Subject: Folding tripod stool for the camping and hunting range

Hello,

We would like you to design a folding tripod stool. Our customers are hunters, anglers and campers who walk in, sit for an hour or two on rough or sloping ground, and walk on. We expect to sell 5000 a year.

It must carry a 100 kg person in heavy clothes, and take one and a half times that load once without breaking. People drop onto a stool like this and rarely hit the exact middle, so allow for that. The feet should stand at least 350 mm apart. Where the seat meets the legs it should be 380 to 450 mm above the ground.

Folded, it has to strap to a rucksack: no more than 700 mm long and 120 mm across, not counting the seat. The whole stool should weigh no more than 1.5 kg.

It will be opened in the dark, with gloves on. There must be no loose parts and no tools, and it must not matter which way round somebody opens it. A push of 20 N at the end of a leg should be enough to open or fold it.

It will stand in wet grass and get rained on, then dry out in a shed. Seats wear out before frames do, so an owner should be able to change the seat at home with ordinary tools.

It will hang in the shop beside traditional hunting gear and should look as if it belongs there.

We want to buy it for 25 euros or less, packed. We have no budget for special tooling beyond simple cutting dies and jigs. How and where it is made is up to you.

Kind regards,
Purchasing, outdoor range

# The design

## What a sitter does to three leaning legs

A 100 kg person weighs 981 N. I size for 1100 N to cover clothing, and for 1650 N once without breaking. Evenly shared, each foot carries 1100 / 3 = 367 N. But round legs pass beside each other at the crossing, which puts the seat's middle about 18 mm toward one foot. With the feet about 400 mm apart, a sitter 30 mm further that way loads this foot with 1100 × (1/3 + 48/343) ≈ 520 N. That is the leg's design load.

The folded length allows legs up to 700 mm. I take 600 mm, crossing at mid-length, so that tops and feet spread equally. Open, they lean 50 to 56 degrees from upright.

The leg on that foot leans 50 degrees, with a lever of about 220 mm from foot contact to crossing. On a slippery floor that gives 520 N × 0.220 m ≈ 114 N m, at the section with the pivot hole. The other two legs see less.

## Leg material and diameter

Straight-grained ash breaks near 100 MPa. I take all the bending in the hole's weak direction, with an 8.5 mm hole. This is on the safe side, since part of it acts the other way.

| Leg | Stress at 1100 N / 1650 N | Verdict |
|---|---|---|
| Ash, 28 mm | 109 / 164 MPa | Over the limit at the rated load |
| Ash, 30 mm | 83 / 124 MPa | Over the limit at the overload |
| Ash, 32 mm | 65 / 97 MPa | Chosen at first, but ash varies by more than the 3% left at the overload |
| Ash, 34 mm | 51 / 77 MPa | Must replace it; adds 0.13 kg, which the 1.5 kg allows unless the ash is dense, and needs a longer main bolt |
| Ash, 36 mm | Lower | Adds about 0.26 kg, which makes the stool heavier than 1.5 kg |
| Aluminium tube, 25 × 2 mm | 148 / 222 MPa before the hole | Lighter, but the hole nearly doubles the stress, so it needs pivot sleeves as well as foot caps and plugs for the seat, and it looks wrong beside traditional gear |

## Joining three legs at one crossing

| Pivot | Result |
|---|---|
| Purpose-made three-way hub | Neat, but needs its own forging or casting die, which the price and tooling limit rule out |
| Cord lashing | Cheap, but the legs creep and nothing fixes the open angle |
| Bolt and long-shank eye bolt | Chosen: two hinges at right angles, all bought hardware |

An M8 × 85 bolt carries two legs like scissors, with the eye between them. The third leg, the rear leg, turns on the eye's shank. Folded, the legs lie side by side and the bolt ends need a circle of about 102 mm.

The shank and bolt see an estimated 12 to 18 N m on ordinary ground, and up to 40 N m off centre on a very slippery floor. An 8 mm round section of mild steel yields near 12 N m. Class 10.9 yields at 940 MPa × 50.3 mm³ = 47 N m, so both are class 10.9.

Each scissor leg has 0.2 mm of side play, and the rear leg 0.2 mm on either side. Nylon-insert nuts keep that setting through repeated folding. The washers lie in shallow sinks in the legs, which keeps the bolt stack short.

## Stopping it open, whichever way it opens

The rear leg turns 87 degrees and the scissor legs spread to 88. They then meet the rear leg 19 mm either side of its hole.

On plain round wood these are two point contacts, and they leave one motion free: the rear leg can swing and push a scissor leg shut under an off-centre sitter. A cord round the feet would limit the spread, but it would snag.

So the rear leg has round-bottomed beds, 32.2 mm across for the 32 mm legs and 4.6 mm deep. Their flanks hold it from turning. Since the bundle can open in either sense, there are two mirrored pairs. No loose part is needed.

## A seat cut slack on purpose

The cloth pulls each leg top down and inward. The downward part opens the legs and the inward part closes them. Balancing both against the floor's push, the cloth must leave a corner at more than about 21 to 25 degrees below level.

A seat cut to the 414 to 423 mm between leg tops would lie almost flat and pull the legs shut. I cut it 460 mm from screw to screw. The flat distance from screw to middle is then 266 mm, against 242 mm across the open frame, which gives acos(242/266) ≈ 24 degrees on average before any stretch. A sitter's weight is spread over the middle and stretches the cloth, and both make it steeper at the corners. How much steeper isn't shown: one corner may need the full 25 degrees, so the loaded angle at each has to be worked out before the cut is settled.

The cloth is two plies of 1 mm canvas. It bears on the leg's eased upper rim, so the screw works mainly in shear; end grain holds badly against a straight pull. The 5 × 45 screw enters the wood by about 41 mm, and a leather patch spreads its load. Three screws also let an owner change the seat.

## Pieces and how they are made

At 5000 a year and 25 euros, all three legs start as the same blank, cut from stock round. Only the rear leg gets extra milling.

| Piece | Material | Process and what it asks |
|---|---|---|
| Leg, 2 | Ash, oiled | Sawn, ends eased on a lathe, drilled in V-blocks; holes square and through the axis, grain straight at the pivot |
| Rear leg, 1 | Ash, oiled | The same, then the collar's sink and four beds milled in one set-up from the cross hole |
| Seat and lining | Polyester canvas | Both cut flat on one steel-rule die with 10 mm seam allowance; sewn face to face, turned, top-stitched 5 mm from the edge |
| Patch, 3 | Vegetable-tanned leather, 2 mm | Die-cut and drawn damp over a last; cemented and sewn on |
| Main bolt, DIN 931 | 42CrMo4, class 10.9, zinc flake | Bought |
| Eye bolt, M8 × 45 | 42CrMo4, class 10.9, zinc flake | Bought, forged |
| M8 lock nuts, 2; washers, 3; seat screws, 3 | Steel | Bought |
| Thread | Bonded polyester | Bought |

## From bolt to seat

1. Put a washer, the front leg, the eye, the side leg, a washer and a nut on the main bolt.
2. Put the rear leg on the eye's shank, beds inward, then a washer and a nut.
3. Open the legs into their beds and snug the nuts, leaving the play.
4. Sew the seat and its patches separately, lay it on the leg tops and drive the screws.
5. Fold it, open it both ways round, load it and check the nuts.

## Check against the brief

| Target | Verdict |
|---|---|
| 100 kg, and 1.5 times once | Missed: the 32 mm legs reach 65 and 97 MPa by calculation, the second only just below breaking. Legs of 34 mm reach 51 and 77 MPa and must replace them, then be tested. The peak when someone drops onto it, and the pull on canvas, seams and screws, are not in these sums and must be worked out too |
| Feet 350 mm apart | Met: about 400 mm between contact points |
| Rough or sloping ground | Not shown: three feet don't rock, but a slope shifts load to the lower foot. That load and the slope at which it tips must be calculated, then tried |
| Seat at the legs 380 to 450 mm high | Missed: 364 mm at the lowest corner. The others stand at 382 mm, which only just meets it, and 408 mm. All are measured on top of the leather over each leg's rim |
| Folded 700 × 120 mm | Met: 600 mm legs, about 102 mm over the bolt ends, or 105 mm with 34 mm legs and an M8 × 90 bolt |
| 1.5 kg | To be weighed: about 1.3 + 0.13 = 1.43 kg with the 34 mm legs, and dense ash could use up the rest |
| No loose parts or tools; either way round | No loose parts or tools: met, the seat stays on. Either way round: missed; there are beds for both senses, but the seat's corners must make about half a turn under their screws, and their leather is shaped for one sense. Each screw must clamp a flanged steel sleeve on which the corner turns, and the leather must be left flat. How leather and canvas then lie over the opposite side of each rim has to be worked out, and both senses need testing |
| 20 N to open or fold; in the dark, with gloves | To be tested, both ways round |
| Wet use | To be tested; zinc, oil and polyester serve it, but the leather will need dressing. Damp ash is weaker than the 100 MPa taken here, so the legs' strength when wet has to be established |
| Seat changed at home | Met: three screws, though end grain wears with repeated driving; if trials strip it, the legs need threaded inserts |
| Traditional look | For the customer to judge; ash, canvas and leather serve it |
| 25 euros | Not costed; one leg blank, bought hardware and flat-cut cloth serve it, but a long-shank eye bolt in class 10.9 may have to be made to order |
| No tooling beyond cutting dies and jigs | Open: a made-to-order eye bolt may need a forging die, which its supplier must be asked |

The low corner comes from the slanting main bolt, which also slopes the seat by about 6 degrees. Legs of about 630 mm would cure the height, but they need a larger seat and add 5% to the bending at the most stressed section. Instead, the beds must stop every leg 3 degrees more upright. That lifts the low corner by 600 × (cos 53° − cos 56°) ≈ 26 mm and the others slightly less, with the feet still about 380 mm apart.

Drawn with 34 mm legs and this stance, the scissor legs run into the seat as they fold. How the cloth must be cut and hung to make way for them has to be worked out. The beds are then only about 3.7 mm deep, and off-centre loads must show that the legs stay in them.

Also open:

- The beds hold only under load; a lifted stool can fold. If it does so while being set down in the dark, it needs a fixed catch.
- A sitter leaning well beyond 30 mm relies on floor grip and their own feet. The seat must hang slacker between the leg tops, by an amount to be found with off-centre loads on a slippery floor; its middle then sinks lower, and must still clear the crossing when someone drops onto it.
- At the overload, off centre on a very slippery floor, the eye's shank sees up to 1.5 × 40 = 60 N m and bends past its 47 N m yield, and the main bolt may take a slight set. An M10 shank, which yields at 940 MPa × 98.2 mm³ = 92 N m, must replace the M8 one; the rear leg's wider hole and the main bolt's own load have to be calculated with it.
- Under the full load the seat's middle sinks to an estimated 280 mm above the floor.
- The last 7.6 mm of the side leg's bore and 4.6 mm of the rear leg's run on thread, which may wear the wood; folding trials must show whether the bores need sleeves.

## Legs that could still break or close under a sitter

The model that follows has none of these changes yet. All of them hold up release: without the thicker legs and the slacker seat someone could fall, without the M10 shank an overload could bend the pivot for good, and without the steeper stance and the turning corners the brief isn't met.

design.py (build123d, millimetres) builds the pieces and their assembly, and ends with product, the parts list, where each made piece names the folder of its shop programs. Its other words: bodies: what moves as one, the first standing still; joins: how the copies of a body hold; joints: a tree, each at 0 in the pose drawn; stops: copies that meet at the end of a range; order: each copy with the way it comes from, and how far; show: about six seconds of the product at work; slings: cloth or cord fast to two bodies; in_place: wound, tied or threaded where it sits; carries: the load of its use; yearly: how many are made in a year; spec: the ratings, loads, sizes and flows of such a product.

FILE: design.py
from functools import cache, partial
from itertools import accumulate, pairwise
from math import acos, atan2, cos, degrees, exp, hypot, log, pi, radians, sin, tan

from build123d import *


# Legs: three from one blank
LEG_L, LEG_D = 600, 32
EASE = 5  # radius at both ends
HOLE_AT = 300  # below the top
CROSS_HOLE = 8.5
SINK_D = 17  # the outer washer lies flush in the leg's crest
PILOT_D, PILOT_DEPTH = 3.5, 42
COLLAR_SINK_D, COLLAR_SINK = 21, 3  # in the rear leg, for the eye's collar
BED_D = 32.2  # in the rear leg, where the scissor legs lie
SPREAD, SWING = 44, 87  # from folded to open: each scissor leg, the rear leg
SIDE_FOLD = SPREAD - 2  # the side leg folds until it comes to the rear leg's patch

# Pivot: M8 x 1.25 throughout
BOLT_D, PITCH = 8, 1.25
HEX_FLATS, HEAD_H = 13, 5.3  # DIN 931
BOLT_L, BOLT_THREAD = 85, 22
EYE_D, EYE_T = 36, 8  # the ring of DIN 580, 20 inside
COLLAR_D, COLLAR_T, COLLAR_CONE = 20, 2.7, 3.3
SHANK_L, SHANK_THREAD = 45, 22  # plain where the leg turns
NUT_HEX, NUT_H, NUT_COLLAR_D = 6.8, 9.2, 12.2  # nylon insert
WASHER_BORE, WASHER_D, WASHER_T = 8.4, 16, 1.6  # ISO 7089
PLAY = 0.2  # for each leg, set by the lock nuts
CHAMFER = 0.8

# Seat: two plies of canvas from one equilateral pattern, sewn face to face, turned and top-stitched
PLY_T = 1
SEAT_SIDE = 460  # from screw to screw, flat: slack enough that a sitter near the middle presses the legs open; one well off centre needs more
MARGIN, TIP_R = 18, 6  # canvas beyond the line from screw to screw
HEM, HEM_RISE = 5, 1  # outside the top-stitch each ply swells over its seam allowance and turns in toward the other
ALLOWANCE = 10  # cut with each ply; it lies hidden between them and is left out of the solids
THREAD_D, STITCH_L, STITCH_PITCH = 0.5, 2.2, 3

# How the canvas wraps a leg's end
CREST, CREST_AT, CREST_EASE = 60, 16, 7  # the turn over the rim: angle, distance from the screw, half its length
WRAP, WRAP_EASE, TWIST = 0.5, 10, 0.15  # the crest curves back round the leg on both sides, further on the left
FLARE, FLARE_AT, FLARE_EASE = 45, 15, 6  # the tip turns out past the leg's end
SKEW = (25, 15, 20)  # each leg passes beside the middle, so the corner lies askew on it: front, side, rear
WRAPPED, FREE = 40, 245  # from the screw: the leg shapes the cloth up to the first, and has no say beyond the second
FALL = 40  # past the wrap, the slack cloth falls away from the leg within this

# How it hangs between the legs
RISE, SAG = 17, 59  # from points this far beyond the legs' ends, and this deep in the middle before the slack below adds to it
HOLLOW, CREASE_W = 6, 8  # across the level spot there, and the three soft creases that run from it to the edges' middles
SLACK = ((17, 33), (-8, 56), (15, 42))  # further droop of the front, right and back edge, toward its first and its second corner
GATHER = (32, 0, -18)  # each of them hangs this much nearer the middle; the small folds that it makes are left out

# Corners
PATCH_T = 2
PATCH_MARGIN, PATCH_TIP, PATCH_BACK = 16, 26, 17  # from the screw to the sides, the blunt tip and the inner corners
PATCH_BOW, PATCH_CORNER_R = 2, 1.5  # the inner edge is an arc
PATCH_SEAM = 3  # stitches from the edge
SCREW_D, SCREW_L, SCREW_HOLE = 5, 45, 5.5  # hardened and 5 across, since it holds the canvas in shear
SCREW_PROUD = 0.3  # the head is drawn down into the leather and clamps it

# The main bolt carries two legs like scissors, with the eye between them. The rear leg turns on the eye's shank,
# whose nut draws the ring against the main bolt; open, both scissor legs lie in beds in the rear leg and keep it from turning.
SIDE = (EYE_T + LEG_D) / 2  # eye to a scissor leg's axis
RING_AT = (EYE_D - BOLT_D) / 2 - EYE_T  # main bolt to the ring's middle
COLLAR_AT = RING_AT + EYE_D / 2
REACH = COLLAR_AT + PLAY - COLLAR_SINK + LEG_D / 2  # main bolt to the rear leg's axis


def opened(hand):
    """The legs on the pivot. The bundle opens either way round, hand 1 or -1."""
    return {
        "front": Pos(0, -SIDE, 0) * Rot(0, -SPREAD * hand, 0),
        "side": Pos(0, SIDE, 0) * Rot(0, SPREAD * hand, 0) * Rot(0, 0, 180),
        "rear": Pos(-REACH, 0, 0) * Rot(-SWING * hand, 0, 0) * Rot(0, 0, -90),
    }


ON_PIVOT = opened(1)
BEDS = [legs["rear"].inverse() * legs[leg] for legs in (ON_PIVOT, opened(-1)) for leg in ("front", "side")]  # the open scissor legs, seen from the rear leg


def plane_through(front, side, rear):
    normal = (side - front).cross(rear - front)
    return Plane((front + side + rear) / 3, x_dir=side - front, z_dir=normal)


def floor():
    """Under the three eased feet, seen from the pivot."""
    feet = [Plane(leg * Pos(0, 0, HOLE_AT - LEG_L + EASE)) for leg in ON_PIVOT.values()]
    up = plane_through(*[foot.origin for foot in feet]).z_dir
    soles = [foot.origin - (up - foot.z_dir * up.dot(foot.z_dir)).normalized() * (LEG_D / 2 - EASE) - up * EASE for foot in feet]
    ground = plane_through(*soles)
    return Plane(ground.origin, x_dir=ground.z_dir.cross(ground.z_dir.cross(feet[0].z_dir)), z_dir=ground.z_dir)


def corner(top, skew):
    """On a leg's top face: z along the leg, x toward the canvas's tip."""
    return Plane(Pos(top.origin) * Rot(0, 0, degrees(atan2(top.z_dir.Y, top.z_dir.X))) * Rot(0, degrees(acos(top.z_dir.Z)), skew))


# The main bolt slants, so the corners stand about 20 above and below their mean.
PIVOT = floor().location.inverse()
ON_BOLT = PIVOT * Rot(-90, 0, 0)  # z from the head toward the nut
ON_SHANK = PIVOT * Rot(0, -90, 0)  # z from the main bolt toward the nut
LEG_AT = [PIVOT * place for place in ON_PIVOT.values()]
CORNERS = [corner(Plane(leg * Pos(0, 0, HOLE_AT)), skew) for leg, skew in zip(LEG_AT, SKEW)]
TO_SCREW = SEAT_SIDE / 2 / cos(radians(30))  # in the flat pattern, from its middle
TO_EDGE = TO_SCREW / 2 + MARGIN
FLAT_CORNERS = [Plane(screw) for screw in PolarLocations(TO_SCREW, 3)]
UP = Vector(0, 0, 1)
PATCH_UP = UP.rotate(Axis.Y, -CREST / 3)  # the way the leather is drawn over its last
BASE = (Align.CENTER, Align.CENTER, Align.MIN)
HANGING = (Align.CENTER, Align.CENTER, Align.MAX)


def make_leg():
    """Origin in the cross hole, top toward +z, the washer's sink toward -y."""
    with BuildPart() as leg:
        with Locations((0, 0, HOLE_AT)):
            Cylinder(LEG_D / 2, LEG_L, align=HANGING)
        fillet(leg.edges().filter_by(GeomType.CIRCLE), EASE)
        with Locations((0, 0, HOLE_AT)):
            Hole(PILOT_D / 2, PILOT_DEPTH)
        with Locations(Plane.XZ.offset(LEG_D / 2)):
            CounterBoreHole(CROSS_HOLE / 2, SINK_D / 2, WASHER_T)
    return leg.part


def make_rear_leg():
    """Toward +y it has the collar's sink and a pair of beds for each hand, 4.6 deep"""
    with BuildPart() as leg:
        add(make_leg())
        with Locations(Plane.ZX.offset(LEG_D / 2)):
            Hole(COLLAR_SINK_D / 2, COLLAR_SINK)
        with Locations(BEDS):
            Cylinder(BED_D / 2, LEG_L, mode=Mode.SUBTRACT)
    return leg.part


def ramp(x, ease):
    """Nothing below 0 and x above it, with the knee rounded over ease to each side."""
    return max(x, 0) if abs(x) > ease else (x + ease) ** 2 / (4 * ease)


def smooth(x):
    """From 0 to 1 as x goes from 0 to 1, level at both ends."""
    x = min(max(x, 0), 1)
    return x * x * (3 - 2 * x)


def wrapped(p):
    """Where a point of the flat corner, measured from its screw, lies on the leg's end."""
    over = ramp(-p.X - CREST_AT + WRAP * (hypot(p.Y, WRAP_EASE) - WRAP_EASE) + TWIST * p.Y, CREST_EASE)
    out = ramp(p.X - FLARE_AT, FLARE_EASE)
    crest, flare = radians(CREST), radians(FLARE)
    return Vector(p.X + over * (1 - cos(crest)) - out * (1 - cos(flare)), p.Y, PLY_T - over * sin(crest) + out * sin(flare))


def shares(p):
    """How much each corner counts at a point of the flat pattern: 1 at its screw, 0 between the other two."""
    return [(1 + 2 * p.dot(flat.x_dir) / TO_SCREW) / 3 for flat in FLAT_CORNERS]


def sag(p):
    """Below the plane of the three corners."""
    part, soft = shares(p * smooth(p.length / HOLLOW - 0.5)), CREASE_W / SEAT_SIDE
    nearest = soft * log(sum(exp(share / soft) for share in part))
    droop = sum(4 * a * b * (first * a + second * b) for (a, b), (first, second) in zip(pairwise([*part, part[0]]), SLACK))
    return 1.5 * SAG * (1 - nearest) + droop


def gathered(p):
    """A point of the flat pattern, drawn in with the edge that it lies by."""
    part = shares(p)
    return sum((FLAT_CORNERS[k - 1].x_dir * 4 * part[k] * part[k - 2] * smooth(1 - 3 * part[k - 1]) * gather for k, gather in enumerate(GATHER)), p)


def hung(p):
    """Where a point of the flat pattern lies in the open stool, between the two plies."""
    point = sum(((top.origin + top.z_dir * RISE) * share for top, share in zip(CORNERS, shares(gathered(p)))), UP * -sag(p))
    for top, flat in zip(CORNERS, FLAT_CORNERS):
        past = max((p - flat.origin).length - WRAPPED, 0)
        if hold := smooth(1 - past / (FREE - WRAPPED)) / hypot(1, past / FALL):
            point += (top.from_local_coords(wrapped(flat.to_local_coords(p))) - point) * hold
    return point


@cache
def lying(drape, x, y):
    """A point of the draped cloth, and its normal."""
    point, along, across = (drape(Vector(x + dx, y + dy)) for dx, dy in ((0, 0), (0.1, 0), (0, 0.1)))
    return point, (along - point).cross(across - point).normalized()


def hem(p):
    """How far each ply stands off the seam at a point of the flat pattern; under the patches the hem is sewn flat."""
    inset = min(TO_EDGE + p.dot(flat.x_dir) for flat in FLAT_CORNERS)
    clear = min((p - flat.origin).length for flat in FLAT_CORNERS) / WRAPPED - 1
    return HEM_RISE * smooth(2 * clear + 0.5) * sin(pi * min(inset + 1, HEM + 1) / (HEM + 1)) ** 2


def ply_at(p, height, side):
    """On the upper (side 1) or lower (-1) ply, at a height above its underside."""
    point, normal = lying(hung, p.X, p.Y)
    return point + UP * (side * hem(p) + min(side, 0) * PLY_T + height) / normal.Z


def patch_at(p, height):
    """On the patch, measured from its screw, at a height above the canvas."""
    point, normal = lying(wrapped, p.X, p.Y)
    return point + normal * PLY_T + PATCH_UP * height / normal.dot(PATCH_UP)


def rings(outline, sizes, step, place, height):
    """The outline, scaled about its origin to each size, as closed curves on the draped cloth."""
    rim = [edge @ (k / count) for edge in outline.outer_wire().order_edges() for count in [max(round(edge.length / step), 4)] for k in range(count)]
    run = [0, *accumulate((b - a).length for a, b in pairwise([*rim, rim[0]]))]
    return [Wire([Edge.make_spline([place(p * size, height) for p in rim], periodic=True, parameters=run)]) for size in sizes]


def skin(curves):
    """Flat within the first ring, and lofted from there outward: the field, then the border."""
    return [Face(curves[0]), *[Shell.make_loft(band).face() for band in (curves[:-BORDER], curves[-BORDER - 1:])]]


def draped(outline, sizes, step, place, thickness):
    """A flat piece as it lies: its two faces and its edge."""
    under, over = (rings(outline, sizes, step, place, height) for height in (0, thickness))
    return Solid(Shell([*skin(under), *skin(over), Shell.make_loft([under[-1], over[-1]], ruled=True).face()]))


def screw_hole(top, height, way, diameter=SCREW_HOLE):
    """It runs the way that the piece is drawn over its former"""
    return Solid.extrude(Face(Wire.make_circle(diameter / 2, top.offset(height))), way * LEG_L).translate(way * -LEG_L / 2)


def seat_outline(allowance=0):
    with BuildSketch() as outline:
        RegularPolygon(TO_EDGE + allowance, 3, major_radius=False)
        fillet(outline.vertices(), TIP_R + allowance)
    return outline.face()


def patch_outline(inset=0):
    """The patch, flat, round its screw; with an inset, its line of stitches."""
    tip, back = ((2 * PATCH_MARGIN - x) * tan(radians(30)) for x in (PATCH_TIP, -PATCH_BACK))
    with BuildSketch() as outline:
        with BuildLine():
            Polyline((-PATCH_BACK, -back), (PATCH_TIP, -tip), (PATCH_TIP, tip), (-PATCH_BACK, back))
            SagittaArc((-PATCH_BACK, back), (-PATCH_BACK, -back), -PATCH_BOW)
        make_face()
        if inset:
            offset(amount=-inset, kind=Kind.INTERSECTION)
        else:
            fillet(outline.vertices(), PATCH_CORNER_R)
    return outline.face()


# Rings lie closer where the cloth crosses the legs' ends, and closest in the hem
SEAT_RINGS = [1 - inset / TO_EDGE for inset in (150, 145, 138, 127, 112, 94, 76, 60, 48, 39, 33, *range(28, 7, -2), 6.5, 5, 3.5, 2, 1, 0)]
PATCH_RINGS = [k / 16 for k in range(4, 17)]
SEAT_STEP, PATCH_STEP = 6, 1.5
BORDER = 6  # rings


def ply(side):
    with BuildPart() as canvas:
        add(draped(seat_outline(), SEAT_RINGS, SEAT_STEP, partial(ply_at, side=side), PLY_T))
        add([screw_hole(top, PLY_T * (1 + side / 2), UP) for top in CORNERS], mode=Mode.SUBTRACT)
    return canvas.part


def make_seat():
    return ply(1)


def make_lining():
    return ply(-1)


def make_patch():
    with BuildPart() as patch:
        add(draped(patch_outline(), PATCH_RINGS, PATCH_STEP, patch_at, PATCH_T))
        add(screw_hole(Plane.XY, 2 * PLY_T + PATCH_T / 2, PATCH_UP), mode=Mode.SUBTRACT)
    return patch.part


def stitches(lines, place):
    """The thread where it shows, half sunk in the cloth."""
    ends = [[place(line @ ((k + 0.5) / count + way * STITCH_L / 2 / line.length)) for way in (-1, 1)] for line in lines for count in [int(line.length / STITCH_PITCH)] for k in range(count)]
    return Compound([Solid.make_cylinder(THREAD_D / 2, (b - a).length, Plane(a, z_dir=b - a)) for a, b in ends])


def make_top_stitch():
    run = SEAT_SIDE / 2 - PATCH_BACK  # the ends lie under the patches
    lines = [Edge.make_line((HEM - TO_EDGE, -run), (HEM - TO_EDGE, run)).rotate(Axis.Z, turn) for turn in (0, 120, 240)]
    return stitches(lines, lambda p: ply_at(p, PLY_T, 1))


def make_patch_stitch():
    return stitches(patch_outline(PATCH_SEAM).edges(), lambda p: patch_at(p, PATCH_T))


def hexagon(height):
    """Spanner flats with chamfered corners, standing on z = 0."""
    radius = HEX_FLATS / 2 / cos(radians(30))
    with BuildPart() as body:
        Cylinder(radius, height, align=BASE)
        chamfer(body.edges().filter_by(GeomType.CIRCLE), CHAMFER)
        with BuildSketch():
            RegularPolygon(radius, 6)
        extrude(amount=height, mode=Mode.INTERSECT)
    return body.part


def make_main_bolt():
    with BuildPart() as bolt:
        Cylinder(BOLT_D / 2, BOLT_L, align=HANGING)
        chamfer(bolt.edges().sort_by(Axis.Z)[0], CHAMFER)
        add(hexagon(HEAD_H))
    return bolt.part


def make_eye_bolt():
    """Origin under the collar, shank toward -z, ring in the xz plane."""
    with BuildPart() as bolt:
        Cylinder(BOLT_D / 2, SHANK_L, align=HANGING)
        chamfer(bolt.edges().sort_by(Axis.Z)[0], CHAMFER)
        Cylinder(COLLAR_D / 2, COLLAR_T, align=BASE)
        with Locations((0, 0, COLLAR_T)):
            Cone(COLLAR_D / 2, EYE_T / 4, COLLAR_CONE, align=BASE)
        with Locations(Location((0, 0, EYE_D / 2), (90, 0, 0))):
            Torus((EYE_D - EYE_T) / 2, EYE_T / 2)
    return bolt.part


def make_lock_nut():
    with BuildPart() as nut:
        Cylinder(NUT_COLLAR_D / 2, NUT_H, align=BASE)
        fillet(nut.edges().sort_by(Axis.Z)[-1], CHAMFER)
        add(hexagon(NUT_HEX))
        Hole(BOLT_D / 2)
    return nut.part


def make_washer():
    with BuildPart() as washer:
        Cylinder(WASHER_D / 2, WASHER_T, align=BASE)
        Hole(WASHER_BORE / 2)
    return washer.part


def make_seat_screw():
    r, point = SCREW_D / 2, 1.2 * SCREW_D
    with BuildPart() as screw:
        with BuildSketch(Plane.XZ):
            Polygon((0, 0), (0, -SCREW_L), (0.2, -SCREW_L), (r, point - SCREW_L), (r, -r), (2 * r, 0), align=None)
        revolve(axis=Axis.Z)
        for turn in (0, 90):  # cross recess
            with BuildSketch(Plane.XZ.rotated((0, 0, turn))):
                Polygon((-r, 0), (-r / 3, -r), (r / 3, -r), (r, 0), align=None)
            extrude(amount=0.5, both=True, mode=Mode.SUBTRACT)
    return screw.part


OUTSIDE = SIDE + LEG_D / 2 + PLAY  # head and nut on the main bolt
BEYOND = REACH + LEG_D / 2 + PLAY  # nut on the eye's shank
SCREW_AT = 2 * PLY_T + PATCH_T + SCREW_PROUD

if __name__ == "__main__":
    leg, nut, washer, screw, patch, seam = make_leg(), make_lock_nut(), make_washer(), make_seat_screw(), make_patch(), make_patch_stitch()
    assembly = Compound(children=[
        *[place * leg for place in LEG_AT[:2]],  # Leg
        LEG_AT[2] * make_rear_leg(),  # Rear leg-1
        ON_BOLT * Pos(0, 0, -OUTSIDE) * Rot(180, 0, 0) * make_main_bolt(),  # Main bolt-1
        ON_SHANK * Pos(0, 0, COLLAR_AT) * Rot(180, 0, 0) * make_eye_bolt(),  # Eye bolt-1
        *[ON_BOLT * Pos(0, 0, z) * washer for z in (-OUTSIDE, OUTSIDE - WASHER_T)],  # Washer
        ON_SHANK * Pos(0, 0, BEYOND - WASHER_T) * washer,  # Washer-3
        ON_BOLT * Pos(0, 0, OUTSIDE) * nut,  # Lock nut-1
        ON_SHANK * Pos(0, 0, BEYOND) * nut,  # Lock nut-2
        *[top.location * Pos(0, 0, SCREW_AT) * screw for top in CORNERS],  # Seat screw
        *[top.location * patch for top in CORNERS],  # Patch
        *[top.location * seam for top in CORNERS],  # Patch stitch
        make_seat(),  # Seat-1
        make_lining(),  # Lining-1
        make_top_stitch(),  # Top stitch-1
    ])

BOLT_WAY, SHANK_WAY = Plane(ON_BOLT).z_dir, Plane(ON_SHANK).z_dir


def thread(length, threaded):
    return [{"male": True, "d": BOLT_D, "pitch": PITCH, "from": [0, 0, threaded - length], "to": [0, 0, -length]}]


def hinge(leg, axis, folded, **more):
    return {"name": leg, "type": "hinge", "on": "pivot", "moves": f"{leg} leg", "at": PIVOT.position, "axis": axis, "range": [0, folded], "lifted": True, "holds_by": "hand", **more}


product = {
    "name": "Folding tripod stool",
    "yearly": 5000,
    "pieces": {
        "Leg": {"folder": "leg", "material": "ash", "finish": "ash"},
        "Rear leg": {"folder": "rear_leg", "material": "ash", "finish": "ash"},
        "Seat": {"folder": "seat", "material": "fabric", "finish": "#a0bcbc fabric"},
        "Lining": {"folder": "lining", "material": "fabric", "finish": "#a0bcbc fabric"},
        "Patch": {"folder": "patch", "material": "leather", "finish": "#bd7a3c leather"},
        "Top stitch": {"bought": "bonded polyester sewing thread Tex 90, 3.5 m", "material": "fabric", "finish": "#c4d6d4 fabric", "grams": 0.3},
        "Patch stitch": {"bought": "bonded polyester sewing thread Tex 90, 0.7 m", "material": "fabric", "finish": "#dca86c fabric", "grams": 0.1},
        "Main bolt": {"bought": "hexagon bolt DIN 931 M8 x 85, class 10.9, zinc flake", "material": "alloy steel 42CrMo4", "finish": "zinc steel", "grams": 39, "threads": thread(BOLT_L, BOLT_THREAD)},
        "Eye bolt": {"bought": "forged long-shank eye bolt M8 x 45, DIN 580 ring, class 10.9, zinc flake", "material": "alloy steel 42CrMo4", "finish": "zinc steel", "grams": 59, "threads": thread(SHANK_L, SHANK_THREAD)},
        "Lock nut": {"bought": "ISO7040 M8"},
        "Washer": {"bought": "ISO7089 M8"},
        "Seat screw": {"bought": "WOOD 5x45", "finish": "zinc steel"},
    },
    "bodies": {
        "pivot": ["Main bolt-1", "Eye bolt-1"],
        **{f"{leg} leg": [copy, f"Patch-{k}", f"Patch stitch-{k}", f"Seat screw-{k}"] for k, leg, copy in zip((1, 2, 3), ON_PIVOT, ("Leg-1", "Leg-2", "Rear leg-1"))},
    },
    "joins": [
        ["Eye bolt-1", "Main bolt-1", "linked"],
        ["Seat-1", "Lining-1", "sew"],
        ["Top stitch-1", "Seat-1", "sew"],
        *[[f"Patch-{k}", other, "sew"] for k in (1, 2, 3) for other in ("Seat-1", f"Patch stitch-{k}")],  # cemented too, and sewn through the lining as well
        *[[f"Patch-{k}", "Top stitch-1", "sew"] for k in (1, 2)],
    ],
    "joints": [
        hinge("front", BOLT_WAY, SPREAD),
        hinge("side", -BOLT_WAY, SIDE_FOLD),
        hinge("rear", -SHANK_WAY, SWING, after={"front": SPREAD, "side": SIDE_FOLD}),  # the scissor legs hold it until they leave their beds
    ],
    "stops": [  # folded, the legs are gathered by hand
        {"joint": "front", "at": 0, "between": ["Leg-1", "Rear leg-1"]},
        {"joint": "side", "at": 0, "between": ["Leg-2", "Rear leg-1"]},
    ],
    "slings": [[cloth, "front leg", "side leg"] for cloth in ("Seat-1", "Lining-1", "Top stitch-1")],

    "order": [
        {"put": ["Main bolt-1"]},
        {"put": ["Washer-1"], "from": BOLT_WAY, "travel": 90},
        {"put": ["Leg-1"], "from": BOLT_WAY, "travel": 90},
        {"put": ["Eye bolt-1"], "from": BOLT_WAY, "travel": 70},
        {"put": ["Leg-2"], "from": BOLT_WAY, "travel": 60},
        {"put": ["Washer-2"], "from": BOLT_WAY, "travel": 30},
        {"put": ["Lock nut-1"], "from": BOLT_WAY, "travel": 30},
        *[{"put": [copy], "from": SHANK_WAY, "travel": 60} for copy in ("Rear leg-1", "Washer-3", "Lock nut-2")],
        {"group": "seat", "steps": [
            {"put": ["Lining-1"]},
            {"put": ["Seat-1"], "from": UP, "travel": 110},
            {"put": ["Top stitch-1"], "in_place": "threaded"},
            {"put": ["Patch-1", "Patch-2", "Patch-3"], "from": UP, "travel": 40},
            {"put": ["Patch stitch-1", "Patch stitch-2", "Patch stitch-3"], "in_place": "threaded"},
        ]},
        {"put": ["@seat"], "from": UP, "travel": 110},
        *[{"put": [f"Seat screw-{k}"], "from": top.z_dir, "travel": 55} for k, top in enumerate(CORNERS, 1)],
    ],
    "show": [
        {"move": {"front": SPREAD, "side": SIDE_FOLD}, "seconds": 1.5},
        {"move": {"rear": SWING}, "seconds": 1.5},
        {"move": {"rear": 0}, "seconds": 1.5},
        {"move": {"front": 0, "side": 0}, "seconds": 1.5},
    ],
    "carries": [{"on": ["Seat-1"], "newtons": 1100, "at": hung(Vector())}],
    "spec": {"size": [None, None, 410], "grams": 1300},
}
